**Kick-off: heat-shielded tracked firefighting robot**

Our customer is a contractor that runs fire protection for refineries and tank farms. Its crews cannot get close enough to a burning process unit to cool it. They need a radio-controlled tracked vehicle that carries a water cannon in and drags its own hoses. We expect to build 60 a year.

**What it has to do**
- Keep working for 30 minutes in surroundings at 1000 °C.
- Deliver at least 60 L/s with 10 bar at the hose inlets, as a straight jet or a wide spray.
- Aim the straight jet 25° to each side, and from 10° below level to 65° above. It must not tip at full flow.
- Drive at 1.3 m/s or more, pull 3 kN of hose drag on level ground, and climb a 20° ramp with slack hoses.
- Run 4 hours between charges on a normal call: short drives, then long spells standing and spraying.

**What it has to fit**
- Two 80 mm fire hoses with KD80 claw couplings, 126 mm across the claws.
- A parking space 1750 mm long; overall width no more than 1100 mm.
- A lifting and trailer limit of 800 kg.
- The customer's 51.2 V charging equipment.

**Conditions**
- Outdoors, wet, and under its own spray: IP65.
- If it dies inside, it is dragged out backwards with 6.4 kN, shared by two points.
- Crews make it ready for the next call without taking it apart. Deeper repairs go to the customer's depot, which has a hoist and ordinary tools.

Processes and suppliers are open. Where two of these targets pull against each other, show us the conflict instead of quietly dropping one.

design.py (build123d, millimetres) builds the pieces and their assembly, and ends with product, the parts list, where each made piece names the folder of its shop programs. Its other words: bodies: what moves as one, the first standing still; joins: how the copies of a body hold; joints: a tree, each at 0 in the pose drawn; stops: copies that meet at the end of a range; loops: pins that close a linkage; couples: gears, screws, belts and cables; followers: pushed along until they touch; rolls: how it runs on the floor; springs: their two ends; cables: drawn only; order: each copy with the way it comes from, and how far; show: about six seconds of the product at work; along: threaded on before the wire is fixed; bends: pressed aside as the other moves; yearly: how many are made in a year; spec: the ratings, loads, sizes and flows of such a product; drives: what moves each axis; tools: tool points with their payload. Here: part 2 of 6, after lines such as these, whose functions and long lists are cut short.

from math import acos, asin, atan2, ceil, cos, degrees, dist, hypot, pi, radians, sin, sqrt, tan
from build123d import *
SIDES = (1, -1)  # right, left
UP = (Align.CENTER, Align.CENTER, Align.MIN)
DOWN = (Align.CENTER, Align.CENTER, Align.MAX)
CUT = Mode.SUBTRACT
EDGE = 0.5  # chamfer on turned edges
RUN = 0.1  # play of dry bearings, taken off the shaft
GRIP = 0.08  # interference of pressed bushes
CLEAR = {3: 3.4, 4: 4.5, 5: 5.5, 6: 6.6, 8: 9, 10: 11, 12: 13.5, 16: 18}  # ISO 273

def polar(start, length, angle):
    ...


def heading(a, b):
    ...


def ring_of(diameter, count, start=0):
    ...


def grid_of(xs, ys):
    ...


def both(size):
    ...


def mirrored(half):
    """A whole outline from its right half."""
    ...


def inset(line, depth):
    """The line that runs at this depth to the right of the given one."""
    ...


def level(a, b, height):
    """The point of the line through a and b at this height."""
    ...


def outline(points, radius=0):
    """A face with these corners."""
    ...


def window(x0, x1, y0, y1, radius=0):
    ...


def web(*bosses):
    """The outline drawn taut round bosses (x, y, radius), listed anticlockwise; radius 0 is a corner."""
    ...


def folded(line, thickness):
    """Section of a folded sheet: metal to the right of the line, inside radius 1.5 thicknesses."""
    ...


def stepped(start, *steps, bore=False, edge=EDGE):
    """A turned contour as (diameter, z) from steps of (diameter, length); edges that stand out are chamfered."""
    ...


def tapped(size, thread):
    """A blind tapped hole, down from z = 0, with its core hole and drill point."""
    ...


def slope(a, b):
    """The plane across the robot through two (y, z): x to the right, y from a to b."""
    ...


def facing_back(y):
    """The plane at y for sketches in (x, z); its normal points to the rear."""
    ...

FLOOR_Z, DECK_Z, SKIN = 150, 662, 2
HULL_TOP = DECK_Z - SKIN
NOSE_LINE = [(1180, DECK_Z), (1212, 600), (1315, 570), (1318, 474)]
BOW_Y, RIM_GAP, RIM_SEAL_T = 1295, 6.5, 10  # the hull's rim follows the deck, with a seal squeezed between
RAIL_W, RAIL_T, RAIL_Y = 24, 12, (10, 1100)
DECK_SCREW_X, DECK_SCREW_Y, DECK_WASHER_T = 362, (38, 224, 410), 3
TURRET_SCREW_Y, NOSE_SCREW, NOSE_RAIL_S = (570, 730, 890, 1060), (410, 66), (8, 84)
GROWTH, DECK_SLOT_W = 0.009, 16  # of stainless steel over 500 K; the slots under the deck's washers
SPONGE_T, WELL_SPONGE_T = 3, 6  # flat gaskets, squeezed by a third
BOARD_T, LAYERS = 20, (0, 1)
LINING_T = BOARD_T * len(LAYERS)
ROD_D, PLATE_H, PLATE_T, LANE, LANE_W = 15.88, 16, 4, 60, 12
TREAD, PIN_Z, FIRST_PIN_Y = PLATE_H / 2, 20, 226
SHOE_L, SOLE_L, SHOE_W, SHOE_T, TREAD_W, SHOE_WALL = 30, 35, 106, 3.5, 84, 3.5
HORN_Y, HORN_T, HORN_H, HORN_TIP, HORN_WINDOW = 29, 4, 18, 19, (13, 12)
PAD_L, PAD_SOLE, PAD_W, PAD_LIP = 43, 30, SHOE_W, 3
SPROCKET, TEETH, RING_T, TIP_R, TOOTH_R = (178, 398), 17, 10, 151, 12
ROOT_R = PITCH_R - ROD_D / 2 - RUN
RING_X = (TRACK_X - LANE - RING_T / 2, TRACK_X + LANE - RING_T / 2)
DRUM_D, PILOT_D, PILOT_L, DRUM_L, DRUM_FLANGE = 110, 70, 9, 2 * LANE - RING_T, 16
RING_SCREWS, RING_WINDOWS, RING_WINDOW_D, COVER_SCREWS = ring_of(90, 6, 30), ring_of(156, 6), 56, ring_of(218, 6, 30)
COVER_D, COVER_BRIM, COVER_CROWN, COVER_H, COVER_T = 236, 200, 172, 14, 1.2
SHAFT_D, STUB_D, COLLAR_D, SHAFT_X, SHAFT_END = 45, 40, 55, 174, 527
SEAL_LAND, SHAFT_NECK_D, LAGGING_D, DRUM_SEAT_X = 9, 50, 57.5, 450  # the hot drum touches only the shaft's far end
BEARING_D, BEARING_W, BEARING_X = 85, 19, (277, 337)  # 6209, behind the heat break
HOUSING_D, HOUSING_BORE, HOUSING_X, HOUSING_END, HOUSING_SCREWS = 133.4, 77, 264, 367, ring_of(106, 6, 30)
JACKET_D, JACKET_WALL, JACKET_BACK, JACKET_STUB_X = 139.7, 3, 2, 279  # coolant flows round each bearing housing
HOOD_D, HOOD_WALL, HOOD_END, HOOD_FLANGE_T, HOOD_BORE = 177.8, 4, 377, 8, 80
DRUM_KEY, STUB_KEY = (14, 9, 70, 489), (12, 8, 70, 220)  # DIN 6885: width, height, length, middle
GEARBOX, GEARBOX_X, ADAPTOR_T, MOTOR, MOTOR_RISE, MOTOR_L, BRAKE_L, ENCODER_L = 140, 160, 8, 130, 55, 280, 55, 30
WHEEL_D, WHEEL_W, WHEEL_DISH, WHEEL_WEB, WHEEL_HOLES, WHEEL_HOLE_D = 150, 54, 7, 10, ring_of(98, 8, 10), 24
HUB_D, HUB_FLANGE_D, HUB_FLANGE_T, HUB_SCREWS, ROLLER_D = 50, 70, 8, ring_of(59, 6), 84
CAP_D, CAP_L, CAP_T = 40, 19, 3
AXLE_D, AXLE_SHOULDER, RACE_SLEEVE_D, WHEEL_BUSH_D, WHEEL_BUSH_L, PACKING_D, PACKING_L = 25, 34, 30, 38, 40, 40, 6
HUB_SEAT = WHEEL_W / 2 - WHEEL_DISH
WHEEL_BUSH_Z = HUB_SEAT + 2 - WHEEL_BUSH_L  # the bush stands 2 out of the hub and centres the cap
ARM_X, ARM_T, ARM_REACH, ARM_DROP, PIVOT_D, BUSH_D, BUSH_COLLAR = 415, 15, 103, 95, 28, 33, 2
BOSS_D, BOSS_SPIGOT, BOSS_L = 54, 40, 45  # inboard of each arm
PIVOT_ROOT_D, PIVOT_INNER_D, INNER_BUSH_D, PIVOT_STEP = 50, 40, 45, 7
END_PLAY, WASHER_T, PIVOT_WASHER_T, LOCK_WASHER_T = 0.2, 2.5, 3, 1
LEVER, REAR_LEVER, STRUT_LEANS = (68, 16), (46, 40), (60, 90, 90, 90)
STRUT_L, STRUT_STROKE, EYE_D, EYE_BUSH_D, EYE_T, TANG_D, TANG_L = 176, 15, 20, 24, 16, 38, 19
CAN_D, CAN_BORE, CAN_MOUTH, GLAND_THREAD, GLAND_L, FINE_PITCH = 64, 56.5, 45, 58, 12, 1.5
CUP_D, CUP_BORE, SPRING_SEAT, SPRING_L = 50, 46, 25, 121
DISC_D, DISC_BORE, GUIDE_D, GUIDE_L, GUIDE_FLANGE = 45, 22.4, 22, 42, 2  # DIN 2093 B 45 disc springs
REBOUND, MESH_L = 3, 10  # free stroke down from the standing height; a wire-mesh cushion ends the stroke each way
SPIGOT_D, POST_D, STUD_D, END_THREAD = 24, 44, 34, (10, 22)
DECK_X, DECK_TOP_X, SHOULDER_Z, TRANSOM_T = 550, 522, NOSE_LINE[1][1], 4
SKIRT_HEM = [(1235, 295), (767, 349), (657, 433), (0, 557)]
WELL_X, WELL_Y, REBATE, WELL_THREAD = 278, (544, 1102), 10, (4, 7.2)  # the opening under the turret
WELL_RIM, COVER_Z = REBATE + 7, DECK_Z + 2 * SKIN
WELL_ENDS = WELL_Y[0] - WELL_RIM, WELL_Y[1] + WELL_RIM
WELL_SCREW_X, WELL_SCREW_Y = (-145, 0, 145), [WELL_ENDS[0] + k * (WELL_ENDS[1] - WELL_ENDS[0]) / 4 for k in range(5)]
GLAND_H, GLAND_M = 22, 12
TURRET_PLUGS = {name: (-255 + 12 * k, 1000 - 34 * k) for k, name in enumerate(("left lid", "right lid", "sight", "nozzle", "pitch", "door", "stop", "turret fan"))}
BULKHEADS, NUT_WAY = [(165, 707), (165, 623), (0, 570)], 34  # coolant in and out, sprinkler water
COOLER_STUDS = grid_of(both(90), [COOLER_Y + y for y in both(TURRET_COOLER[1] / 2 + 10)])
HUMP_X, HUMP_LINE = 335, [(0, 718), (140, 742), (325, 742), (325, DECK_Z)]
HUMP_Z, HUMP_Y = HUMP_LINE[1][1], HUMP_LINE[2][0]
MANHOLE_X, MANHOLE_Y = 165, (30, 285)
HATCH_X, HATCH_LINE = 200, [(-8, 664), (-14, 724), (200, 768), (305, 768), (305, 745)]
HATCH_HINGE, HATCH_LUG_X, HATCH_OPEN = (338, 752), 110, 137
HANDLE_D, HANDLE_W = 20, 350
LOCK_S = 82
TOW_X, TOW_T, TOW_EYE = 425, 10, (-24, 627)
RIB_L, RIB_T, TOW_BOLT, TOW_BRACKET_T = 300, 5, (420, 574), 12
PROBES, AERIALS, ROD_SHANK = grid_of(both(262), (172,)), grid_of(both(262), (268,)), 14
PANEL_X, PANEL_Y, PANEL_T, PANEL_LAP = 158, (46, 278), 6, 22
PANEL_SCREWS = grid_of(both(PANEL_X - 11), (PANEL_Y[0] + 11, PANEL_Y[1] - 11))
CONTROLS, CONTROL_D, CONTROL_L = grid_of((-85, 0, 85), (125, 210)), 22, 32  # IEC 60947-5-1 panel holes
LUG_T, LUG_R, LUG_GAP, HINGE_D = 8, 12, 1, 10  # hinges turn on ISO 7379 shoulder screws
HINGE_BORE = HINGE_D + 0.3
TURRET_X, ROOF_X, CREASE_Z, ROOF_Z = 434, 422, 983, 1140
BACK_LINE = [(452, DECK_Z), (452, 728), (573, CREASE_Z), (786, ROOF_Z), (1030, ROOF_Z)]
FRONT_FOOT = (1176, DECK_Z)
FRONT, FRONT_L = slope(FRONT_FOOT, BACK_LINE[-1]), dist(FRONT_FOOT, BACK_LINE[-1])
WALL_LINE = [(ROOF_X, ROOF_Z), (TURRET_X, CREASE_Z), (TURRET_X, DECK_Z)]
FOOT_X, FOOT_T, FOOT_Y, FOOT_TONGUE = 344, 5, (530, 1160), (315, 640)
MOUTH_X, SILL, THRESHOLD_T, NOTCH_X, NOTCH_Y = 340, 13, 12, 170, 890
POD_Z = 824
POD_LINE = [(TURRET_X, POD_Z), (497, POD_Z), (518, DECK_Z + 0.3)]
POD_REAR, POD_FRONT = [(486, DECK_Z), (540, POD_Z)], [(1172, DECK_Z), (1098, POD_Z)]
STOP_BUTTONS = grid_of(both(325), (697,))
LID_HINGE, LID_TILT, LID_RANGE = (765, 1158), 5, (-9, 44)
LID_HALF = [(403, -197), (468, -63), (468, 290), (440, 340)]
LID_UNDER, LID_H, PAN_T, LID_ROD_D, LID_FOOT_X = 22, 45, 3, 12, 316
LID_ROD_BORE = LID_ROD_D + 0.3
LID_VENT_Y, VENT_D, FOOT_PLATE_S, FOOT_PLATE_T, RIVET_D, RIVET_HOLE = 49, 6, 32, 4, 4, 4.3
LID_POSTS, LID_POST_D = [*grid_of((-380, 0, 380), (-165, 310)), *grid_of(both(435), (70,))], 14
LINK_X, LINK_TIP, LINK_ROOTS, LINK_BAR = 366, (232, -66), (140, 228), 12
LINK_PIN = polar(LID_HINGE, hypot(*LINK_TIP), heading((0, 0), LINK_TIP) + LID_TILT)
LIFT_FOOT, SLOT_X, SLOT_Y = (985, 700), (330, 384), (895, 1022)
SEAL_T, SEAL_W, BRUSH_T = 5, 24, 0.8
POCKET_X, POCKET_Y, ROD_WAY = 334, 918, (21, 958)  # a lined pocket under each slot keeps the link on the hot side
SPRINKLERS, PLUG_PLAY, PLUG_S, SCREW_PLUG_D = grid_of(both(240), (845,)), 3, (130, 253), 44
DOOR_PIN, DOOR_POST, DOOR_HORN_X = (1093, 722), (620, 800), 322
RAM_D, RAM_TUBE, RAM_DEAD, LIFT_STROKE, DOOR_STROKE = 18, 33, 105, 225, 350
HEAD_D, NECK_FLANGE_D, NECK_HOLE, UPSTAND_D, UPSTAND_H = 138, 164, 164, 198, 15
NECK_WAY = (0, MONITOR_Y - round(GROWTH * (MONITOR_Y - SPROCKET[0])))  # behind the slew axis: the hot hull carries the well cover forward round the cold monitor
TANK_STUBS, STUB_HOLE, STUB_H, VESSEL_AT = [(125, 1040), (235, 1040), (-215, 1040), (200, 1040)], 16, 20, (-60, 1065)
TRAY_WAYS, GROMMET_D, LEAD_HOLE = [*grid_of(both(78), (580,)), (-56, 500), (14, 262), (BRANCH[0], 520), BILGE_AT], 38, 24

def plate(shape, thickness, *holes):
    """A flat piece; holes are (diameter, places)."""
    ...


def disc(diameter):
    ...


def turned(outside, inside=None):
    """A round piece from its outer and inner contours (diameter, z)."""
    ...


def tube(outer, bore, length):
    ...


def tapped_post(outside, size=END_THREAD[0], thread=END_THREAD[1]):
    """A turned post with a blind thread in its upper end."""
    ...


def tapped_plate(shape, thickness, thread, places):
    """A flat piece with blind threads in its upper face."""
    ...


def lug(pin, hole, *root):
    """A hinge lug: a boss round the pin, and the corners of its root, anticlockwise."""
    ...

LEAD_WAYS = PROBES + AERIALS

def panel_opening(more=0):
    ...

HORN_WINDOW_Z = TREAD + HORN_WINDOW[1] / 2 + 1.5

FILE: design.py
def shoe_pocket():
    with BuildPart() as pocket:
        with BuildSketch(Plane.XY.offset(-TREAD - SHOE_T)):
            RectangleRounded(SHOE_L - 2 * SHOE_WALL, TREAD_W - 2 * SHOE_WALL, 4)
        extrude(amount=PLATE_H + SHOE_T - SHOE_WALL)
        fillet(pocket.edges().group_by(Axis.Z)[-1], 2)
    return pocket.part


def shoe_casting():
    """Sole welded on the chain's plates, tread for the wheels between two rods, two guide horns."""
    with BuildPart() as shoe:
        with BuildSketch(Plane.XY.offset(-TREAD)):
            Rectangle(SOLE_L, SHOE_W)
        extrude(amount=-SHOE_T)
        Box(SHOE_L, TREAD_W, PLATE_H)
        with BuildSketch(Plane.XZ.offset(HORN_Y), Plane.XZ.offset(-HORN_Y - HORN_T)):
            add(outline(mirrored([(SHOE_L / 2 - 2, TREAD), (HORN_TIP / 2, TREAD + HORN_H)])))
        extrude(amount=HORN_T)
        fillet([e for e in shoe.edges().filter_by_position(Axis.Z, -TREAD - 0.1, 0.1 - TREAD) if round(e.length) in (SHOE_L, TREAD_W)], 2)
        fillet([e for e in shoe.edges().filter_by_position(Axis.Z, TREAD - 0.1, TREAD + 0.1) if HORN_Y - 1 < abs(e.center().Y) < HORN_Y + HORN_T + 1], 1)
        add(shoe_pocket(), mode=CUT)
    return shoe.part


def horn_window(side):
    with BuildPart() as opening:
        with BuildSketch(Plane.XZ.offset(-side * HORN_Y)), Locations((0, HORN_WINDOW_Z)):
            RectangleRounded(*HORN_WINDOW, 1.5)
        extrude(amount=-side * SHOE_W / 2)
    return opening.part


def make_track_shoe():
    with BuildPart() as shoe:
        add(shoe_casting())
        for side in SIDES:
            add(horn_window(side), mode=CUT)
    return shoe.part


def pad_recess():
    """Room for the sole, between two lips."""
    with BuildPart() as recess:
        with Locations((0, 0, -TREAD - SHOE_T)):
            Box(SOLE_L + 0.2, PAD_W + 2, SHOE_T, align=UP)
    return recess.part


def pad_body():
    with BuildPart() as pad:
        with BuildSketch(Plane.XY.offset(-PIN_Z)):
            RectangleRounded(PAD_SOLE, PAD_W - 2, 3)
        with BuildSketch(Plane.XY.offset(-TREAD - SHOE_T + PAD_LIP)):
            RectangleRounded(PAD_L, PAD_W, 3)
        loft()
    return pad.part


def make_track_pad():
    """Road pad, bonded over the sole. A fire chars it away, and the steel shoe runs on."""
    with BuildPart() as pad:
        add(pad_body())
        add(pad_recess(), mode=CUT)
    return pad.part


# ================================================================ sprockets
GAP_CENTRE, TIP_CENTRE = (ROOT_R + TOOTH_R, 0), polar((0, 0), TIP_R - TOOTH_R, 180 / TEETH)
FLANK_NORMAL = heading(GAP_CENTRE, TIP_CENTRE) + degrees(acos(2 * TOOTH_R / dist(GAP_CENTRE, TIP_CENTRE)))
FLANK = polar(GAP_CENTRE, TOOTH_R, FLANK_NORMAL), polar(TIP_CENTRE, -TOOTH_R, FLANK_NORMAL)  # straight, from the round gap to the round tip


def make_sprocket_ring():
    def flank(gap, way):
        return [polar((0, 0), hypot(*point), 360 * gap / TEETH + way * heading((0, 0), point)) for point in FLANK]

    with BuildPart() as ring:
        with BuildSketch():
            with BuildLine():
                for k in range(TEETH):
                    Line(*flank(k, -1))
                    ThreePointArc(flank(k, -1)[0], polar((0, 0), ROOT_R, 360 * k / TEETH), flank(k, 1)[0])
                    Line(*flank(k, 1))
                    ThreePointArc(flank(k, 1)[1], polar((0, 0), TIP_R, 360 * (k + 0.5) / TEETH), flank(k + 1, -1)[1])
            make_face()
            for diameter, places in ((PILOT_D, [(0, 0)]), (CLEAR[8], RING_SCREWS), (RING_WINDOW_D, RING_WINDOWS), (4, COVER_SCREWS)):
                with Locations(*places):
                    Circle(diameter / 2, mode=CUT)
        extrude(amount=RING_T)
    return ring.part


DRUM_X = RING_X[0] + RING_T - PILOT_L
SPROCKET_DRUM = (
    stepped(-PILOT_L, (PILOT_D - RUN, PILOT_L), (DRUM_D, DRUM_L), (PILOT_D - RUN, PILOT_L)),
    stepped(-PILOT_L, (LAGGING_D + 0.5, DRUM_SEAT_X - DRUM_X), (SHAFT_D, DRUM_X + DRUM_L + 2 * PILOT_L - DRUM_SEAT_X), bore=True),
)
DRUM_KEYWAY, DRUM_WAIST = SHAFT_D / 2 + 3.8, (68, DRUM_FLANGE, DRUM_L - DRUM_FLANGE)  # keyway to DIN 6885


def make_sprocket_drum():
    with BuildPart() as drum:
        add(turned(*SPROCKET_DRUM))
        with Locations((DRUM_KEYWAY / 2, 0, -PILOT_L)):
            Box(DRUM_KEYWAY, DRUM_KEY[0], DRUM_L + 2 * PILOT_L, align=UP, mode=CUT)
        add(groove(*DRUM_WAIST), mode=CUT)
        with Locations(*RING_SCREWS):
            Hole(4)
    return drum.part


COVER_LINE = [(0, COVER_H), (COVER_CROWN / 2, COVER_H), (COVER_BRIM / 2, COVER_T), (COVER_D / 2, COVER_T)]


def make_hub_cover():
    with BuildPart() as cover:
        with BuildSketch(Plane.XZ):
            add(folded(COVER_LINE, COVER_T))
        revolve(axis=Axis.Z)
        with Locations(*COVER_SCREWS):
            Hole(CLEAR[4] / 2)
    return cover.part


CLIP_T, CLIP_GROOVE, SHAFT_THREAD = 1.75, 42.5, 24  # DIN 471 45 x 1.75
COLLAR_X, SPACER_L = BEARING_X[1] + BEARING_W, BEARING_X[1] - BEARING_X[0] - BEARING_W
LAGGING_X, STUB_END = COLLAR_X + SEAL_LAND, HOUSING_X + 3
DRIVE_SHAFT = stepped(SHAFT_X, (STUB_D - 0.04, STUB_END - SHAFT_X), (SHAFT_D + 0.01, COLLAR_X - STUB_END), (COLLAR_D, SEAL_LAND),
                      (SHAFT_NECK_D, DRUM_SEAT_X - LAGGING_X), (SHAFT_D - 0.04, SHAFT_END - DRUM_SEAT_X))
SHAFT_GROOVE = (CLIP_GROOVE, BEARING_X[0] - CLIP_T - 0.1, BEARING_X[0])
KEY_SEATS = [(DRUM_KEY, SHAFT_D / 2 - 5.5), (STUB_KEY, STUB_D / 2 - 5)]


def groove(diameter, start, end):
    with BuildPart() as ring:
        with Locations((0, 0, start)):
            add(tube(diameter + 50, diameter, end - start))
    return ring.part


def make_key(width, height, length):
    with BuildPart() as key:
        with BuildSketch(Plane.YZ):
            SlotOverall(length, width, rotation=90)
        extrude(amount=height)
    return key.part


def make_drive_shaft():
    with BuildPart() as shaft:
        add(tapped_post(DRIVE_SHAFT, 12, SHAFT_THREAD))
        add(groove(*SHAFT_GROOVE), mode=CUT)
        for key, floor in KEY_SEATS:
            with Locations((floor, 0, key[3])):
                add(make_key(*key[:3]), mode=CUT)
    return shaft.part


END_PLATE_T = 5


def make_shaft_end_plate():
    return tube(62, CLEAR[12], END_PLATE_T)


BEARING_SEAT = BEARING_D - 0.02  # N7; the maker bores the seats to size after welding
BEARING_HOUSING = (
    stepped(HOUSING_X, (HOUSING_D, HOUSING_END - HOUSING_X)),
    stepped(HOUSING_X, (BEARING_SEAT, BEARING_X[0] + BEARING_W - HOUSING_X), (HOUSING_BORE, SPACER_L), (BEARING_SEAT, HOUSING_END - BEARING_X[1]), bore=True),
)
WATER_CHANNEL, JACKET_L = (123, HOUSING_X + 6, HOUSING_END - 8), HOUSING_END - HOUSING_X - 2 * JACKET_BACK
JACKET_HOLE = STUB_HOLE + 0.5, JACKET_STUB_X - HOUSING_X - JACKET_BACK
BEARING_SPACER = stepped(0, (54, 3), (HOUSING_BORE - 0.5, SPACER_L - 6), (54, 3)), stepped(0, (SHAFT_D + RUN, SPACER_L), bore=True)


def make_bearing_housing():
    with BuildPart() as housing:
        add(turned(*BEARING_HOUSING))
        add(groove(*WATER_CHANNEL), mode=CUT)
        with Locations(Pos(0, 0, HOUSING_END)), Locations(*HOUSING_SCREWS):
            Hole(CLEAR[10] / 2)
    return housing.part


def make_bearing_jacket():
    diameter, along = JACKET_HOLE
    with BuildPart() as jacket:
        add(tube(JACKET_D, JACKET_D - 2 * JACKET_WALL, JACKET_L))
        with Locations(Location((0, 0, along), (90, 0, 0))):
            Hole(diameter / 2)
    return jacket.part


def make_bearing_spacer():
    """Passes the shaft's heat to the housing across a narrow, greased gap."""
    return turned(*BEARING_SPACER)


def make_heat_break():
    """A spigot each way centres the housing on the hood's flange."""
    steps = (BEARING_D - 0.2, 2), (HOUSING_D, HOOD_END - HOUSING_END), (HOOD_BORE - 0.3, HOOD_FLANGE_T)
    with BuildPart() as insulator:
        add(turned(stepped(-2, *steps)))
        Hole(LAGGING_D / 2 + 1)
        with Locations(*HOUSING_SCREWS):
            Hole(CLEAR[10] / 2)
    return insulator.part


def make_inner_ring(bore, outer, width):
    """A bearing's inner ring with its row of balls or rollers."""
    land, row = bore + 0.3 * (outer - bore), bore + 0.78 * (outer - bore)
    return turned([(land, 0), (land, width / 4), (row, width / 4), (row, 3 * width / 4), (land, 3 * width / 4), (land, width)], [(bore, 0), (bore, width)])


def make_outer_ring(bore, outer, width):
    land, row, a, b = bore + 0.7 * (outer - bore), bore + 0.78 * (outer - bore) + 0.06, width / 4 - 0.03, 3 * width / 4 + 0.03
    return turned([(outer, 0), (outer, width)], [(land, 0), (land, a), (row, a), (row, b), (land, b), (land, width)])


def make_gearbox(side):
    with BuildPart() as case:
        with BuildSketch(Plane.XY.offset(GEARBOX_X)):
            add(window(-GEARBOX / 2, GEARBOX / 2, *sorted((-side * GEARBOX / 2, side * (MOTOR_RISE + GEARBOX / 2))), 16))
        extrude(amount=HOUSING_X - GEARBOX_X)
        with BuildSketch(Plane.YZ.offset(GEARBOX / 2)), Locations((side * MOTOR_RISE, (GEARBOX_X + HOUSING_X) / 2)):
            Circle(48)
        extrude(amount=ADAPTOR_T)
        with BuildSketch(Plane.YZ.offset(GEARBOX / 2 + ADAPTOR_T)), Locations((side * MOTOR_RISE, GEARBOX_X + MOTOR / 2)):
            RectangleRounded(MOTOR, MOTOR, 8)
        extrude(amount=2 - ADAPTOR_T)
        with Locations((0, 0, HOUSING_X)):
            Cylinder((BEARING_D - RUN) / 2, BEARING_X[0] - HOUSING_X - 1, align=UP)
            with Locations(*HOUSING_SCREWS):
                Cylinder(5, 22, align=DOWN, mode=CUT)
        with Locations((0, 0, SHAFT_X - 10)):
            Cylinder(31.1, 2 * GEARBOX, align=UP, mode=CUT)
        with Locations((0, 0, SHAFT_X + 24.9)):
            Cylinder(45.1, 30.2, align=UP, mode=CUT)
    return case.part


def make_gearbox_output():
    with BuildPart() as output:
        add(turned(stepped(SHAFT_X - 5, (62, 30), (90, 30), (62, HOUSING_X - SHAFT_X - 55)), [(STUB_D, SHAFT_X - 5), (STUB_D, HOUSING_X)]))
        with Locations((0, 0, SHAFT_X - 5)):
            Box(STUB_D / 2 + 3.3, STUB_KEY[0], GEARBOX, align=(Align.MIN, Align.CENTER, Align.MIN), mode=CUT)
    return output.part


def make_drive_motor():
    with BuildPart() as motor:
        with BuildSketch():
            RectangleRounded(MOTOR, MOTOR, 30)
            with Locations(*grid_of(both(MOTOR / 2), (-24, -8, 8, 24))):
                Rectangle(10, 8, mode=CUT)
        extrude(amount=MOTOR_L - BRAKE_L - ENCODER_L)
        with BuildSketch():
            RectangleRounded(MOTOR, MOTOR, 8)
        extrude(amount=14)
    return motor.part


def make_drive_brake():
    return turned(stepped(MOTOR_L - BRAKE_L - ENCODER_L, (120, BRAKE_L), edge=2))


def make_drive_encoder():
    return turned(stepped(MOTOR_L - ENCODER_L, (84, ENCODER_L), edge=2))


# ================================================================ wheels and suspension
WHEEL_FACE = WHEEL_W / 2
ROAD_WHEEL = (
    stepped(-WHEEL_FACE, (WHEEL_D, WHEEL_W), edge=1.5),
    [(138, -WHEEL_FACE), (124, WHEEL_FACE - WHEEL_DISH - WHEEL_WEB), *stepped(WHEEL_FACE - WHEEL_DISH - WHEEL_WEB, (HUB_D, WHEEL_WEB), bore=True), (130, WHEEL_FACE - WHEEL_DISH), (138, WHEEL_FACE)],
)
WHEEL_GROOVE = (WHEEL_D - 8, -4, 4)


def make_road_wheel():
    with BuildPart() as wheel:
        add(turned(*ROAD_WHEEL))
        add(groove(*WHEEL_GROOVE), mode=CUT)
        with Locations(*WHEEL_HOLES):
            Hole(WHEEL_HOLE_D / 2)
        with Locations(*HUB_SCREWS):
            Hole(CLEAR[5] / 2)
    return wheel.part


HUB_LIP = (AXLE_SHOULDER + 1, 2)  # the bush is shut in between this lip and the cap
HUB_BACK, WEB_BACK = -WHEEL_FACE, HUB_SEAT - WHEEL_WEB
PACKING_Z, ROLLER_THREAD = WHEEL_BUSH_Z - HUB_LIP[1] - PACKING_L, (5, 10)
WHEEL_HUB = (
    stepped(HUB_BACK, (HUB_D, WEB_BACK - HUB_FLANGE_T - HUB_BACK), (HUB_FLANGE_D, HUB_FLANGE_T), (HUB_D - RUN, WHEEL_WEB - END_PLAY)),
    stepped(HUB_BACK, (PACKING_D, PACKING_L + 1), HUB_LIP, (WHEEL_BUSH_D, HUB_SEAT - END_PLAY - WHEEL_BUSH_Z), bore=True),
)
HUB_CAP = (
    [(HUB_FLANGE_D, 0), (HUB_FLANGE_D, CAP_T), (CAP_D, CAP_T), (CAP_D, CAP_L - 1.5), (CAP_D - 3, CAP_L)],
    [(WHEEL_BUSH_D + 1.2, 0), (WHEEL_BUSH_D + 0.2, EDGE), (WHEEL_BUSH_D + 0.2, 2.1), (HUB_LIP[0], 2.1), (HUB_LIP[0], CAP_L - 2), (0, CAP_L - 2), (0, CAP_L)],
)
RETURN_ROLLER = (
    stepped(-WHEEL_FACE, (ROLLER_D, WHEEL_W)),
    stepped(-WHEEL_FACE, (PACKING_D, PACKING_L + 1), HUB_LIP, (WHEEL_BUSH_D, HUB_SEAT - WHEEL_BUSH_Z), (HUB_FLANGE_D + 4, WHEEL_DISH), bore=True),
)
ARM_BOSS = stepped(-BOSS_L, (BOSS_D, BOSS_L), (BOSS_SPIGOT, ARM_T)), stepped(-BOSS_L, (INNER_BUSH_D, ARM_T + 2), (PIVOT_INNER_D + 1, BOSS_L - ARM_T - PIVOT_STEP - 1), (BUSH_D, ARM_T + PIVOT_STEP - 1), bore=True)
ARM_BUSH, INNER_BUSH = [(stepped(-BUSH_COLLAR, (outer + 6, BUSH_COLLAR), (outer + GRIP, ARM_T)), stepped(-BUSH_COLLAR, (bore, ARM_T + BUSH_COLLAR), bore=True))
                        for outer, bore in ((BUSH_D, PIVOT_D), (INNER_BUSH_D, PIVOT_INNER_D))]


def make_wheel_hub():
    with BuildPart() as hub:
        add(turned(*WHEEL_HUB))
        with Locations(*HUB_SCREWS):
            Hole(2.5)
    return hub.part


def make_inner_arm_bush():
    return turned(*INNER_BUSH)


def make_arm_boss():
    return turned(*ARM_BOSS)


def make_hub_cap():
    with BuildPart() as cap:
        add(turned(*HUB_CAP))
        with Locations(*HUB_SCREWS):
            Hole(CLEAR[5] / 2)
    return cap.part


def make_return_roller():
    with BuildPart() as roller:
        add(turned(*RETURN_ROLLER))
        with Locations((0, 0, HUB_SEAT)), Locations(*HUB_SCREWS):
            add(tapped(*ROLLER_THREAD), mode=CUT)
    return roller.part


def make_arm_bush():
    return turned(*ARM_BUSH)


def swing_arm(lever):
    axle, stud = (-ARM_REACH, -ARM_DROP), (-lever[0], lever[1])
    return plate(web((0, 0, 30), (*stud, 22), (*axle, 25)), ARM_T, (BOSS_SPIGOT + 0.4, [(0, 0)]), (SPIGOT_D + 0.4, [axle]), (EYE_D + 0.4, [stud]))


def make_swing_arm():
    return swing_arm(LEVER)


def make_rear_swing_arm():
    return swing_arm(REAR_LEVER)


CEILING, GLAND_TOP = SPRING_SEAT + SPRING_L + GUIDE_FLANGE, CAN_MOUTH + GLAND_L
CUP_LEDGE, CUP_TOP = GLAND_TOP + MESH_L + REBOUND, CEILING - MESH_L - STRUT_STROKE  # the cup's head runs between the two cushions
SPRING_CUP = (
    stepped(-TANG_D / 2, (TANG_D, TANG_D / 2 + TANG_L), (CUP_D - RUN, CUP_LEDGE - TANG_L), (CAN_BORE - 0.3, CUP_TOP - CUP_LEDGE)),
    [(0, -TANG_D / 2), (0, SPRING_SEAT), (CUP_BORE, SPRING_SEAT), (CUP_BORE, CUP_TOP)],
)
SPRING_CAN = (  # drawn from its own eye, as the cup is
    stepped(-TANG_D / 2, (TANG_D, TANG_D / 2 + TANG_L), (CAN_D, STRUT_L - CAN_MOUTH - TANG_L)),
    [(0, -TANG_D / 2), (0, STRUT_L - CEILING), (CAN_BORE, STRUT_L - CEILING), (CAN_BORE, STRUT_L - GLAND_TOP - 3), (GLAND_THREAD, STRUT_L - GLAND_TOP - 3), (GLAND_THREAD, STRUT_L - CAN_MOUTH)],
)
CAN_GLAND = stepped(CAN_MOUTH - 4, (CAN_D, 4), (GLAND_THREAD, GLAND_L)), stepped(CAN_MOUTH - 4, (CUP_D, GLAND_L + 4), bore=True)
GLAND_RELIEF = (GLAND_THREAD - 2.2, CAN_MOUTH, CAN_MOUTH + 3)
SPRING_GUIDE = stepped(0, (DISC_D, GUIDE_FLANGE), (GUIDE_D, GUIDE_L - GUIDE_FLANGE)), stepped(0, (17, GUIDE_L), bore=True)
PIN_HOLES, PIN_HOLE_D, PIN_HOLE_L = ring_of(GLAND_THREAD, 4), 3, 2.2  # for a face spanner


def strut_half(contours):
    with BuildPart() as half:
        add(turned(*contours))
        with Locations(*[(x, 0, TANG_L) for x in both((EYE_T + TANG_D) / 2)]):
            Box(TANG_D, 2 * TANG_D, 2 * TANG_D, align=DOWN, mode=CUT)
        Cylinder(EYE_BUSH_D / 2, TANG_D, rotation=(0, 90, 0), mode=CUT)
    return half.part


def make_spring_cup():
    return strut_half(SPRING_CUP)


def make_spring_can():
    return strut_half(SPRING_CAN)


def make_can_gland():
    with BuildPart() as gland:
        add(turned(*CAN_GLAND))
        add(groove(*GLAND_RELIEF), mode=CUT)
        with Locations((0, 0, CAN_MOUTH - 4)), Locations(*PIN_HOLES):
            add(turned([(PIN_HOLE_D, 0), (PIN_HOLE_D, PIN_HOLE_L)], [(0, 0), (0, PIN_HOLE_L + 0.3 * PIN_HOLE_D)]), mode=CUT)
    return gland.part


def make_disc_stack():
    """Nested discs rub on each other, which damps the strut."""
    return tube(DISC_D, DISC_BORE, SPRING_L)


def make_spring_guide():
    """Centres the discs that stand out of the cup."""
    return turned(*SPRING_GUIDE)


# ================================================================ deck
DECK_END = inset(NOSE_LINE, SKIN)[0][0]
SHOULDER = [(DECK_TOP_X, DECK_Z), (DECK_X, SHOULDER_Z)]


WELL_SCREWS = grid_of(both(WELL_X + WELL_RIM), WELL_SCREW_Y) + grid_of(WELL_SCREW_X, WELL_ENDS)


def well(more):
    return window(-WELL_X - more, WELL_X + more, WELL_Y[0] - more, WELL_Y[1] + more, 3)


def deck_slot(x, y, from_transom=None):
    """The skin is fast at the transom, and slides under every washer as it grows or shrinks against the hull."""
    return web(*[(x, y + way, DECK_SLOT_W / 2) for way in both(ceil(GROWTH * (from_transom or y)))])


def make_deck():
    """Top, bevelled shoulders and both skirts, folded from one sheet."""
    run, fall = dist(*SHOULDER), heading(*SHOULDER)
    with BuildPart() as deck:
        with BuildSketch(facing_back(NOSE_LINE[-1][0])):
            add(folded(mirrored([(DECK_X, SKIRT_HEM[0][1]), *SHOULDER[::-1]])[::-1], SKIN))
        extrude(amount=NOSE_LINE[-1][0])
        with BuildSketch(Plane.YZ):
            add(outline([(0, DECK_Z + 1), (NOSE_LINE[1][0], DECK_Z + 1), (NOSE_LINE[1][0], SHOULDER_Z - 1.5), *NOSE_LINE[2:], *SKIRT_HEM]))
        extrude(amount=DECK_X, both=True, mode=Mode.INTERSECT)
        with BuildSketch(Plane.XY.offset(DECK_Z)):
            add(window(-DECK_TOP_X + 4, DECK_TOP_X - 4, DECK_END, NOSE_LINE[2][0]))
            add(well(REBATE))
            add(panel_opening())
            add([deck_slot(*at) for at in grid_of(both(DECK_SCREW_X), DECK_SCREW_Y + TURRET_SCREW_Y)])
            with Locations(*PANEL_SCREWS):
                Circle(3)
            with Locations(*WELL_SCREWS):
                Circle(CLEAR[5] / 2)
            with Locations(*LEAD_WAYS):
                Circle(GLAND_M / 2 + 0.2)
        extrude(amount=-SKIN, mode=CUT)
        for side in SIDES:
            down = Vector(side * cos(radians(fall)), 0, sin(radians(fall)))
            with BuildSketch(Plane((side * DECK_TOP_X, 0, DECK_Z), x_dir=(0, 1, 0), z_dir=Vector(0, 1, 0).cross(down))):
                add(outline([(DECK_END, -10), (DECK_END, 4), (NOSE_LINE[1][0], run - 1.5), (NOSE_LINE[2][0], run - 1.5), (NOSE_LINE[2][0], -10)]))
            extrude(amount=8, both=True, mode=CUT)
    return deck.part


def make_deck_nose():
    run = dist(*NOSE_LINE[:2])
    with BuildPart() as nose:
        with BuildSketch(Plane.YZ):
            add(folded(NOSE_LINE, SKIN))
        extrude(amount=DECK_X - SKIN, both=True)
        with BuildSketch(slope(*NOSE_LINE[:2])):
            for side in SIDES:
                add(outline([(side * (DECK_TOP_X - 3), -1), (side * (DECK_X - SKIN - 0.8), run - 2), (side * (DECK_X - SKIN - 0.8), run + 1), (side * DECK_X, run + 1), (side * DECK_X, -1)]))
        extrude(amount=4, both=True, mode=CUT)
        with BuildSketch(slope(*NOSE_LINE[1:3])), Locations(*grid_of(both(DECK_X), (0,))):
            Rectangle(2 * (SKIN + 0.8), 12)
        extrude(amount=4, both=True, mode=CUT)
        with BuildSketch(slope(*NOSE_LINE[1:3])):
            add([deck_slot(x, NOSE_SCREW[1], BOW_Y) for x in both(NOSE_SCREW[0])])
        extrude(amount=-SKIN, mode=CUT)
    return nose.part


def make_transom():
    half = [(DECK_X, SKIRT_HEM[-1][1]), *SHOULDER[::-1], (HUMP_X, DECK_Z), (HUMP_X, HUMP_LINE[0][1])]
    slots = [web(*[(x + way, TOW_BOLT[1], CLEAR[10] / 2) for way in both(ceil(GROWTH * TOW_BOLT[0]))]) for x in both(TOW_BOLT[0])]
    return plate(outline(mirrored(half)) - slots, TRANSOM_T)


def make_towing_eye():
    y, z = TOW_EYE
    return plate(web((y, z, 19), (-TRANSOM_T, z - 30, 0), (-TRANSOM_T, z + 30, 0)), TOW_T, (20, [TOW_EYE]))


def make_towing_rib():
    return plate(outline([(0, HULL_TOP), (0, TOW_EYE[1] - 30), (RIB_L, HULL_TOP - 8), (RIB_L, HULL_TOP)]), RIB_T)


def side_bar_outline():
    return window(-WELL_RIM, RAIL_W - WELL_RIM, WELL_Y[0] - RAIL_W, WELL_Y[1] + RAIL_W)


def make_well_side_bar():
    return tapped_plate(side_bar_outline(), RAIL_T, WELL_THREAD, grid_of((0,), WELL_SCREW_Y))


def end_bar_outline():
    return window(-WELL_X, WELL_X, -WELL_RIM, RAIL_W - WELL_RIM)


def make_well_end_bar():
    return tapped_plate(end_bar_outline(), RAIL_T, WELL_THREAD, grid_of(WELL_SCREW_X, (0,)))


def make_well_frame():
    """Raises the cover's seat above the wet deck, and sets the gasket's squeeze."""
    return plate(well(RAIL_W + 1) - well(REBATE), SKIN, (CLEAR[5], WELL_SCREWS))


def make_well_gasket():
    return plate(well(REBATE - 1) - well(0), WELL_SPONGE_T)


def make_well_cover():
    return plate(well(RAIL_W + 1), SKIN, (NECK_HOLE, [NECK_WAY]), (CLEAR[4] + 0.3, WELL_SCREWS), (GLAND_M + 0.4, TURRET_PLUGS.values()),
                 (CONTROL_D + 0.4, BULKHEADS), (6, COOLER_STUDS))


def make_well_upstand():
    return tube(UPSTAND_D, NECK_HOLE, UPSTAND_H)


def make_neck_seal():
    """V-ring V-160S: it turns with the neck's flange, and its lip runs on the upstand, on or off centre."""
    seat, width = NECK_FLANGE_D, 18
    return turned([(seat + 18, -0.3), (seat + 18, 1), (seat + 8, 4.5), (seat + 16, 4.5), (seat + 2, width)], [(seat + 15, -0.3), (seat - 0.6, 4), (seat - 0.6, width)])


def make_well_lining():
    return plate(well(-1), BOARD_T, (NECK_HOLE, [NECK_WAY]), (LEAD_HOLE, TURRET_PLUGS.values()), (NUT_WAY, BULKHEADS))


def make_well_rim_lining():
    return plate(well(RAIL_W) - well(0), BOARD_T)


def make_panel_gasket():
    return plate(panel_opening(7) - panel_opening(), SPONGE_T)

def make_hump_cover():
    sill = polar(HUMP_LINE[0], MANHOLE_Y[0], heading(*HUMP_LINE[:2]))
    rim = [polar(sill, reach, heading(*HUMP_LINE[:2]) + 90) for reach in both(30)]
    with BuildPart() as cover:
        with BuildSketch(Plane.YZ):
            add(folded(HUMP_LINE, SKIN))
        extrude(amount=HUMP_X - SKIN, both=True)
        with BuildSketch(Plane.YZ):
            add(outline([*rim, (MANHOLE_Y[1], rim[1][1]), (MANHOLE_Y[1], rim[0][1])]))
        extrude(amount=MANHOLE_X, both=True, mode=CUT)
        with Locations(Pos(0, 0, HUMP_Z)), Locations(*PROBES, *AERIALS):
            Hole(CLEAR[10] / 2, SKIN)
    return cover.part


def make_hump_cheek():
    return plate(outline([*HUMP_LINE, (0, DECK_Z)]), SKIN)


def make_hump_lining():
    return plate(window(MANHOLE_X, HUMP_X - SKIN, MANHOLE_Y[0] + 4, MANHOLE_Y[1] - 2), BOARD_T, (LEAD_HOLE, [PROBES[0], AERIALS[0]]))


def make_hump_top_lining():
    """Covers the glands of the probes and antennas."""
    return plate(window(MANHOLE_X + LINING_T, HUMP_X - SKIN, MANHOLE_Y[0] + BOARD_T, MANHOLE_Y[1] - 2), BOARD_T, (15, [PROBES[0], AERIALS[0]]))


def make_hump_wall_lining():
    rear, knuckle, _, _ = inset(HUMP_LINE, SKIN + 0.5)
    start, end, low = MANHOLE_Y[0] + 4, MANHOLE_Y[1] - 2, DECK_Z + LINING_T
    return plate(outline([(start, low), level(rear[::-1], knuckle[::-1], start)[::-1], knuckle, (end, knuckle[1]), (end, low)]), BOARD_T)


def make_hump_front_lining():
    return plate(window(1 - MANHOLE_X, MANHOLE_X - 1, DECK_Z, HUMP_Z - 2 * SKIN), BOARD_T)


def make_hump_rear_lining():
    return plate(window(1 - MANHOLE_X, MANHOLE_X - 1, DECK_Z, HUMP_LINE[0][1] - SKIN), BOARD_T)


def make_service_panel():
    return plate(window(-PANEL_X, PANEL_X, *PANEL_Y, 6), PANEL_T, (CONTROL_D + 0.4, CONTROLS), (CLEAR[6], PANEL_SCREWS))


HATCH_SLOPE = slope(*HATCH_LINE[1:3])


def make_hatch():
    with BuildPart() as hatch:
        with BuildSketch(Plane.YZ):
            add(folded(HATCH_LINE, SKIN))
        extrude(amount=HATCH_X - SKIN, both=True)
        with Locations(HATCH_SLOPE.location * Pos(0, LOCK_S)):
            Hole(CONTROL_D / 2 + 0.2, SKIN)
    return hatch.part


def make_hatch_cheek():
    seat = [(HATCH_LINE[-1][0], HUMP_Z), *HUMP_LINE[1::-1], (-TRANSOM_T - 1.5, HUMP_LINE[0][1]), (-TRANSOM_T - 1.5, HATCH_LINE[0][1])]
    return plate(outline(HATCH_LINE[:-1] + seat), SKIN)


HATCH_SEAL_X, SILL_SEAL_T, PLUG_X = MANHOLE_X + 7, 8, MANHOLE_X - 4
SLOPE_LINING_S = (52, dist(*HATCH_LINE[1:3]) - 6)


def make_hatch_lining():
    return plate(window(-HATCH_SEAL_X, HATCH_SEAL_X, HATCH_LINE[2][0] + 2, HATCH_LINE[3][0] - 6), BOARD_T)


def make_inner_hatch_lining():
    return plate(window(-PLUG_X, PLUG_X, HATCH_LINE[2][0] + 4, MANHOLE_Y[1] - 4), BOARD_T)


def make_slope_lining():
    reach = TONGUE_L + 4
    return plate(window(-PLUG_X, PLUG_X, *SLOPE_LINING_S) - window(-20, reach, 0, LOCK_S + 20, 10), BOARD_T)


def make_inner_slope_lining():
    return plate(window(-PLUG_X, PLUG_X, *SLOPE_LINING_S), BOARD_T, (16, [(0, LOCK_S)]))


def make_hatch_side_seal():
    """Fills the gap between hatch and hump, and is squeezed by 1."""
    above, below = inset(HATCH_LINE, SKIN)[1:3], inset(HUMP_LINE, 1)[:2]
    start, end = 8, HATCH_LINE[3][0] - 6
    rear = [level(a[::-1], b[::-1], start)[::-1] for a, b in (below, above)]
    return plate(outline([*rear, above[1], (end, above[1][1]), (end, below[1][1]), below[1]]), BOARD_T)


def make_hatch_rear_seal():
    return plate(window(-HATCH_SEAL_X, HATCH_SEAL_X, 22, 40), SILL_SEAL_T)


def make_hatch_front_seal():
    return plate(window(-HATCH_SEAL_X, HATCH_SEAL_X, MANHOLE_Y[1], HATCH_LINE[3][0] - 6), SEAL_T)


def make_hatch_handle():
    return plate(disc(HANDLE_D), HANDLE_W)


def make_hatch_lug():
    y, z = HATCH_LINE[-1]
    return lug(HATCH_HINGE, HINGE_BORE, (y, z + 17), (y, z + 1))


def make_hatch_bracket():
    return lug(HATCH_HINGE, 8, (HUMP_Y, HUMP_Z - 6), (HUMP_Y, HUMP_Z - 36), (HUMP_Y + 8, HUMP_Z - 36))


LOCK_DEPTH, LOCK_SQUARE, TONGUE_T, TONGUE_L = 18, 7, 3, 48
SILL_DEPTH = -HATCH_SLOPE.to_local_coords(slope(*HUMP_LINE[:2]).from_local_coords((0, MANHOLE_Y[0], -SKIN))).Z


def make_lock_barrel():
    return turned([(CONTROL_D, -12), (CONTROL_D, 0), (28, 0), (26, 2)], [(12.2, -12), (12.2, -2), (18.2, -2), (18.2, 2)])


def make_lock_plug():
    with BuildPart() as plug:
        add(turned([(16, -LOCK_DEPTH), (16, -12.1), (12, -12.1), (12, -1.9), (18, -1.9), (18, 2)]))
        with Locations((0, 0, 2)):
            Box(7, 7, 3, align=DOWN, mode=CUT)
        with Locations((0, 0, 0.2 - LOCK_DEPTH - TONGUE_T)):
            Box(LOCK_SQUARE, LOCK_SQUARE, TONGUE_T, align=UP)
            Cylinder(2, 10, align=UP, mode=CUT)
    return plug.part


def make_lock_tongue():
    """Cranked up to the manhole's sill; its ramped edges draw the hatch onto its seals."""
    with BuildPart() as tongue:
        with BuildSketch(Plane.YZ):
            add(folded([(-TONGUE_L, -SILL_DEPTH), (-29, -SILL_DEPTH), (-20, -LOCK_DEPTH), (9, -LOCK_DEPTH)], TONGUE_T))
        extrude(amount=9, both=True)
        with BuildSketch(Plane.XZ.offset(TONGUE_L)):
            for side in SIDES:
                add(outline([(side * 3, -SILL_DEPTH), (side * 9, -SILL_DEPTH), (side * 9, -SILL_DEPTH - 2)]))
        extrude(amount=-16, mode=CUT)
        Box(LOCK_SQUARE + 0.2, LOCK_SQUARE + 0.2, 4 * LOCK_DEPTH, mode=CUT)
    return tongue.part


# ================================================================ turret
TURRET_INSIDE = mirrored([(ROOF_X - SKIN - 0.1, ROOF_Z + 1), (TURRET_X - SKIN, CREASE_Z - 0.5), (TURRET_X - SKIN, DECK_Z)])
FOOT_PLATES = [slope(*BACK_LINE[2:4]).location * Pos(x, dist(*BACK_LINE[2:4]) - FOOT_PLATE_S) for x in both(LID_FOOT_X + LUG_T / 2)]


def make_turret_back():
    """Rear band, both rear slopes and the roof, folded from one sheet."""
    with BuildPart() as back:
        with BuildSketch(Plane.YZ):
            add(folded(BACK_LINE, SKIN))
        extrude(amount=TURRET_X, both=True)
        with BuildSketch(facing_back(FRONT_FOOT[0])):
            add(outline(TURRET_INSIDE))
        extrude(amount=FRONT_FOOT[0], mode=Mode.INTERSECT)
        with BuildSketch(Plane.XY.offset(ROOF_Z)):
            add(window(-NOTCH_X, NOTCH_X, NOTCH_Y, FRONT_FOOT[0], 4))
            for side in SIDES:
                add(window(*sorted(side * x for x in SLOT_X), *SLOT_Y, 6))
            with Locations(*SPRINKLERS):
                Circle(CONTROL_D / 2 + 0.2)
        extrude(amount=-SKIN, mode=CUT)
        with Locations(facing_back(BACK_LINE[0][0])), Locations(*STOP_BUTTONS):
            Hole(CONTROL_D / 2 + 0.2, SKIN)
        with Locations(*FOOT_PLATES), Locations(*FOOT_RIVETS):
            Hole(RIVET_HOLE / 2, SKIN)
    return back.part


def turret_side(side):
    with BuildPart() as wall:
        with BuildSketch(facing_back(FRONT_FOOT[0])):
            add(folded([(side * x, z) for x, z in WALL_LINE][::side], SKIN))
        extrude(amount=FRONT_FOOT[0])
        with BuildSketch(Plane.YZ):
            add(outline([*BACK_LINE, FRONT_FOOT]))
        extrude(amount=DECK_X, both=True, mode=Mode.INTERSECT)
    return wall.part


def make_right_turret_side():
    return turret_side(1)


def make_left_turret_side():
    return turret_side(-1)


def make_turret_front():
    crease, top = FRONT_L * (CREASE_Z - DECK_Z) / (ROOF_Z - DECK_Z), FRONT_L - SKIN - 0.1
    half = [(TURRET_X - SKIN, 0.7), (TURRET_X - SKIN, crease - 1), (ROOF_X - SKIN, top), (MOUTH_X, top), (MOUTH_X, SILL)]
    return plate(outline(mirrored(half)), SKIN)


def make_turret_foot():
    edge = window(FOOT_X, TURRET_X - SKIN, *FOOT_Y) + window(FOOT_TONGUE[0], FOOT_X, FOOT_Y[0], FOOT_TONGUE[1])
    return plate(edge - [deck_slot(DECK_SCREW_X, y) for y in TURRET_SCREW_Y], FOOT_T)


LID_SHUT = Pos(0, *LID_HINGE) * Rot(LID_TILT + LID_RANGE[0], 0, 0)


def make_coaming():
    """The rim round the notch in the roof; the lid's seal shuts on it, and the door's on its ends."""
    x, y, end = NOTCH_X + 6, NOTCH_Y - 6, BACK_LINE[-1][0]
    heights = [(LID_SHUT * Pos(0, at - LID_HINGE[0], LID_UNDER - SEAL_T + 1)).position.Z - ROOF_Z for at in (y + 6, end)]
    with BuildPart() as rim:
        with BuildSketch():
            add(folded([(x, end), (x, y), (-x, y), (-x, end)], SKIN))
        extrude(amount=heights[0])
        with BuildSketch(Plane.YZ):
            add(outline([(y + 6, heights[0]), (end, heights[1]), (end, heights[0])]))
            add(outline([(end, 0), (end, heights[0]), (level(FRONT_FOOT, BACK_LINE[-1], ROOF_Z + heights[0])[0], heights[0])]))
        extrude(amount=x, both=True, mode=CUT)
    return rim.part


def pod_skin(side):
    rear, front = (level(*edge, POD_Z - 2.5 * SKIN) for edge in (POD_REAR, POD_FRONT))
    with BuildPart() as skin:
        with BuildSketch(facing_back(FRONT_FOOT[0])):
            add(folded([(side * x, z) for x, z in POD_LINE][::side], SKIN))
        extrude(amount=FRONT_FOOT[0])
        with BuildSketch(Plane.YZ):
            add(outline([POD_REAR[0], rear, (rear[0], POD_Z), (front[0], POD_Z), front, POD_FRONT[0]]))
        extrude(amount=DECK_X, both=True, mode=Mode.INTERSECT)
    return skin.part


def make_right_pod():
    return pod_skin(1)


def make_left_pod():
    return pod_skin(-1)


def pod_end(edge):
    _, (top_x, _), (foot_x, _) = inset(POD_LINE, SKIN)
    top = dist(*edge) * (1 - SKIN / (POD_Z - DECK_Z))
    return plate(outline([(TURRET_X, 1), (foot_x - 0.1, 1), (top_x + 0.3, top - 3), (top_x - 3, top), (TURRET_X, top)]), SKIN)


def make_pod_rear_plate():
    return pod_end(POD_REAR)


def make_pod_front_plate():
    return pod_end(POD_FRONT)


# Two layers of board line the whole turret; at each corner they are pressed into each other
LINED_BACK, LINED_WALL = inset(BACK_LINE, SKIN + LINING_T), TURRET_X - SKIN - LINING_T
CEILING_Z, RAKE = ROOF_Z - SKIN - LINING_T, (FRONT_FOOT[0] - BACK_LINE[-1][0]) / (ROOF_Z - DECK_Z)


def front_at(z):
    """The inner face of the turret's front."""
    return FRONT_FOOT[0] - RAKE * (z - DECK_Z) - SKIN


def wall_at(z):
    """The inner face of the turret's side."""
    return min(TURRET_X, level(*WALL_LINE[:2], z)[0]) - SKIN


def board_line(layer):
    return inset(BACK_LINE, SKIN + (layer + 0.5) * BOARD_T)


def make_turret_side_lining():
    low = DECK_Z + FOOT_T
    edge = [(FOOT_Y[0], DECK_Z), (FOOT_Y[0], low), (front_at(low), low), (front_at(CREASE_Z), CREASE_Z), level(*LINED_BACK[2:4], CREASE_Z), *LINED_BACK[2::-1]]
    return plate(outline(edge), BOARD_T)


def make_cheek_lining():
    edge = [level(*LINED_BACK[2:4], CREASE_Z), (front_at(CREASE_Z), CREASE_Z), (front_at(ROOF_Z), ROOF_Z), BACK_LINE[3], LINED_BACK[3]]
    return plate(outline([(y, z - CREASE_Z) for y, z in edge]), BOARD_T)


def make_back_lining(panel, layer, *holes):
    """Half of a board on one panel of the turret's back."""
    frame = slope(*BACK_LINE[panel:panel + 2])
    ends = [(wall_at(z), frame.to_local_coords(Vector(0, y, z)).Y) for y, z in board_line(layer)[panel:panel + 2]]
    return plate(outline([(0, ends[0][1]), *ends, (0, ends[1][1])]), BOARD_T, *holes)


def make_band_lining(layer):
    x, z = STOP_BUTTONS[0]
    return make_back_lining(0, layer, (CONTROL_D if layer else NUT_WAY, [(x, z - DECK_Z)]))


def make_roof_lining(layer):
    y, z = board_line(layer)[3]
    x, end = wall_at(z) - LINING_T, front_at(z)
    edge = [(0, y), (x, y), (x, POCKET_Y), (POCKET_X, POCKET_Y), (POCKET_X, end), (NOTCH_X, end), (NOTCH_X, NOTCH_Y), (0, NOTCH_Y)]
    return plate(outline(edge), BOARD_T, (LEAD_HOLE if layer else NUT_WAY, SPRINKLERS[:1]))


def pocket_board(top, opening):
    edge = window(POCKET_X - LINING_T, wall_at(top - BOARD_T) - LINING_T, POCKET_Y - LINING_T, front_at(top - BOARD_T / 2))
    return plate(edge - opening, BOARD_T)


def make_pocket_wall_lining():
    return pocket_board(CEILING_Z, window(POCKET_X, TURRET_X, POCKET_Y, FRONT_FOOT[0]))


def make_pocket_floor_lining():
    width, start = ROD_WAY
    return pocket_board(CEILING_Z - LINING_T, window(LIFT_X - width / 2, LIFT_X + width / 2, start, FRONT_FOOT[0], RAM_D / 2))


def make_jamb_lining():
    start, end = (FRONT.to_local_coords(Vector(0, front_at(z) - BOARD_T / 2, z)).Y for z in (DECK_Z + FOOT_T, CEILING_Z - 2 * LINING_T))
    return plate(window(MOUTH_X, LINED_WALL, start, end), BOARD_T)


def make_foot_lining():
    """Covers the deck where it overhangs the hull."""
    edge = window(WELL_X + RAIL_W + 1, LINED_WALL, LINED_BACK[0][0], WELL_Y[1] + RAIL_W + 1)
    post = window(0, DOOR_HORN_X + LUG_T + 1, FOOT_Y[0] + 3, DOOR_POST[0] + LUG_R + 1)
    bracket = window(LINK_X - 4, LINK_X + LUG_T + 4, LIFT_FOOT[0] - 26, LIFT_FOOT[0] + 26)
    return plate(edge - [post, bracket], BOARD_T, (SCREW_PLUG_D, grid_of((DECK_SCREW_X,), TURRET_SCREW_Y)))


def make_screw_plug():
    return plate(disc(SCREW_PLUG_D + 1), BOARD_T)


def make_threshold_lining():
    return plate(window(-MOUTH_X, MOUTH_X, WELL_Y[1] + RAIL_W + 1, front_at(DECK_Z + BOARD_T) - BOARD_T / 2), THRESHOLD_T)


def make_slot_seal():
    """Two wire brushes close a slot in the roof; the lid's link and its actuator push through between them."""
    x, slit = LINK_X + LUG_T / 2, 0.5
    cuts = [window(x - slit, x + slit, *SLOT_Y), *[window(*SLOT_X, y - slit, y + slit) for y in SLOT_Y]]
    cuts.append(window(LINK_X - slit, LINK_X + LUG_T + slit, LINK_PIN[0] - 45, LINK_PIN[0] + 8))
    return plate(window(SLOT_X[0] - SEAL_W / 2, SLOT_X[1] + SEAL_W / 2, SLOT_Y[0] - SEAL_W / 2, SLOT_Y[1] + 6) - cuts, BRUSH_T)


FOOT_RIVETS = grid_of(both(14), (-12,))


def make_lid_foot_plate():
    return plate(window(-22, 22, -27, 27, 4), FOOT_PLATE_T, (RIVET_HOLE, FOOT_RIVETS))


def make_lid_foot():
    rise = heading(*BACK_LINE[2:4])
    middle = polar(polar(BACK_LINE[3], -FOOT_PLATE_S, rise), FOOT_PLATE_T, rise + 90)
    return lug(LID_HINGE, LID_ROD_BORE, polar(middle, -21, rise), polar(middle, 21, rise))


def make_lift_bracket():
    y, z = LIFT_FOOT[0], DECK_Z + FOOT_T
    return lug(LIFT_FOOT, 8, (y - 25, z), (y + 25, z))


def make_door_post():
    y, z = DOOR_POST[0], DECK_Z + FOOT_T
    return lug(DOOR_POST, 8, (FOOT_Y[0] + 4, z), (y + LUG_R, z))


# ================================================================ lid
LID_EDGE = mirrored(LID_HALF)


def lid_outline(depth):
    return outline(inset([LID_EDGE[0], *LID_EDGE[::-1], LID_EDGE[-1]], depth)[1:-1])


def make_lid_top():
    return plate(outline(LID_EDGE, 2.5 * SKIN), SKIN)


def make_lid_rim():
    with BuildPart() as rim:
        with BuildSketch():
            add(folded([(0, LID_HALF[-1][1]), *LID_HALF[::-1], (0, LID_HALF[0][1])], SKIN))
        extrude(amount=LID_H - SKIN)
        with Locations(Location((LID_HALF[1][0], LID_VENT_Y, (LID_H - SKIN) / 2), (0, 90, 0))):
            Hole(VENT_D / 2 + 0.2, SKIN)
    return rim.part


LID_POST, LID_POST_THREAD = stepped(0, (LID_POST_D, LID_H - SKIN - PAN_T)), 16


def make_lid_post():
    return tapped_post(LID_POST, 6, LID_POST_THREAD)


def make_lid_lining():
    return plate(lid_outline(2 * SKIN), BOARD_T, (LID_POST_D + 8, LID_POSTS))


def make_lid_pan():
    return plate(lid_outline(SKIN + 1), PAN_T, (CLEAR[6] + 0.4, LID_POSTS))


def plug_outline():
    return window(PLUG_PLAY - NOTCH_X, NOTCH_X - PLUG_PLAY, *PLUG_S)


def make_lid_seal():
    more = SEAL_W / 2
    x, y, end = NOTCH_X + 5 + more, NOTCH_Y - 5 - more - LID_HINGE[0], BACK_LINE[-1][0] + more - LID_HINGE[0]
    return plate(window(-x, x, y, end) - plug_outline(), SEAL_T)


def make_lid_plug():
    """Three of these reach past the coaming into the roof's lining."""
    return plate(plug_outline(), BOARD_T)


LID_LUG_X, COLLAR_L = LID_FOOT_X + LUG_T + LUG_GAP, 11
LID_ROD_L = 2 * (LID_LUG_X + LUG_T + COLLAR_L)


def make_lid_rod():
    return plate(disc(LID_ROD_D), LID_ROD_L)
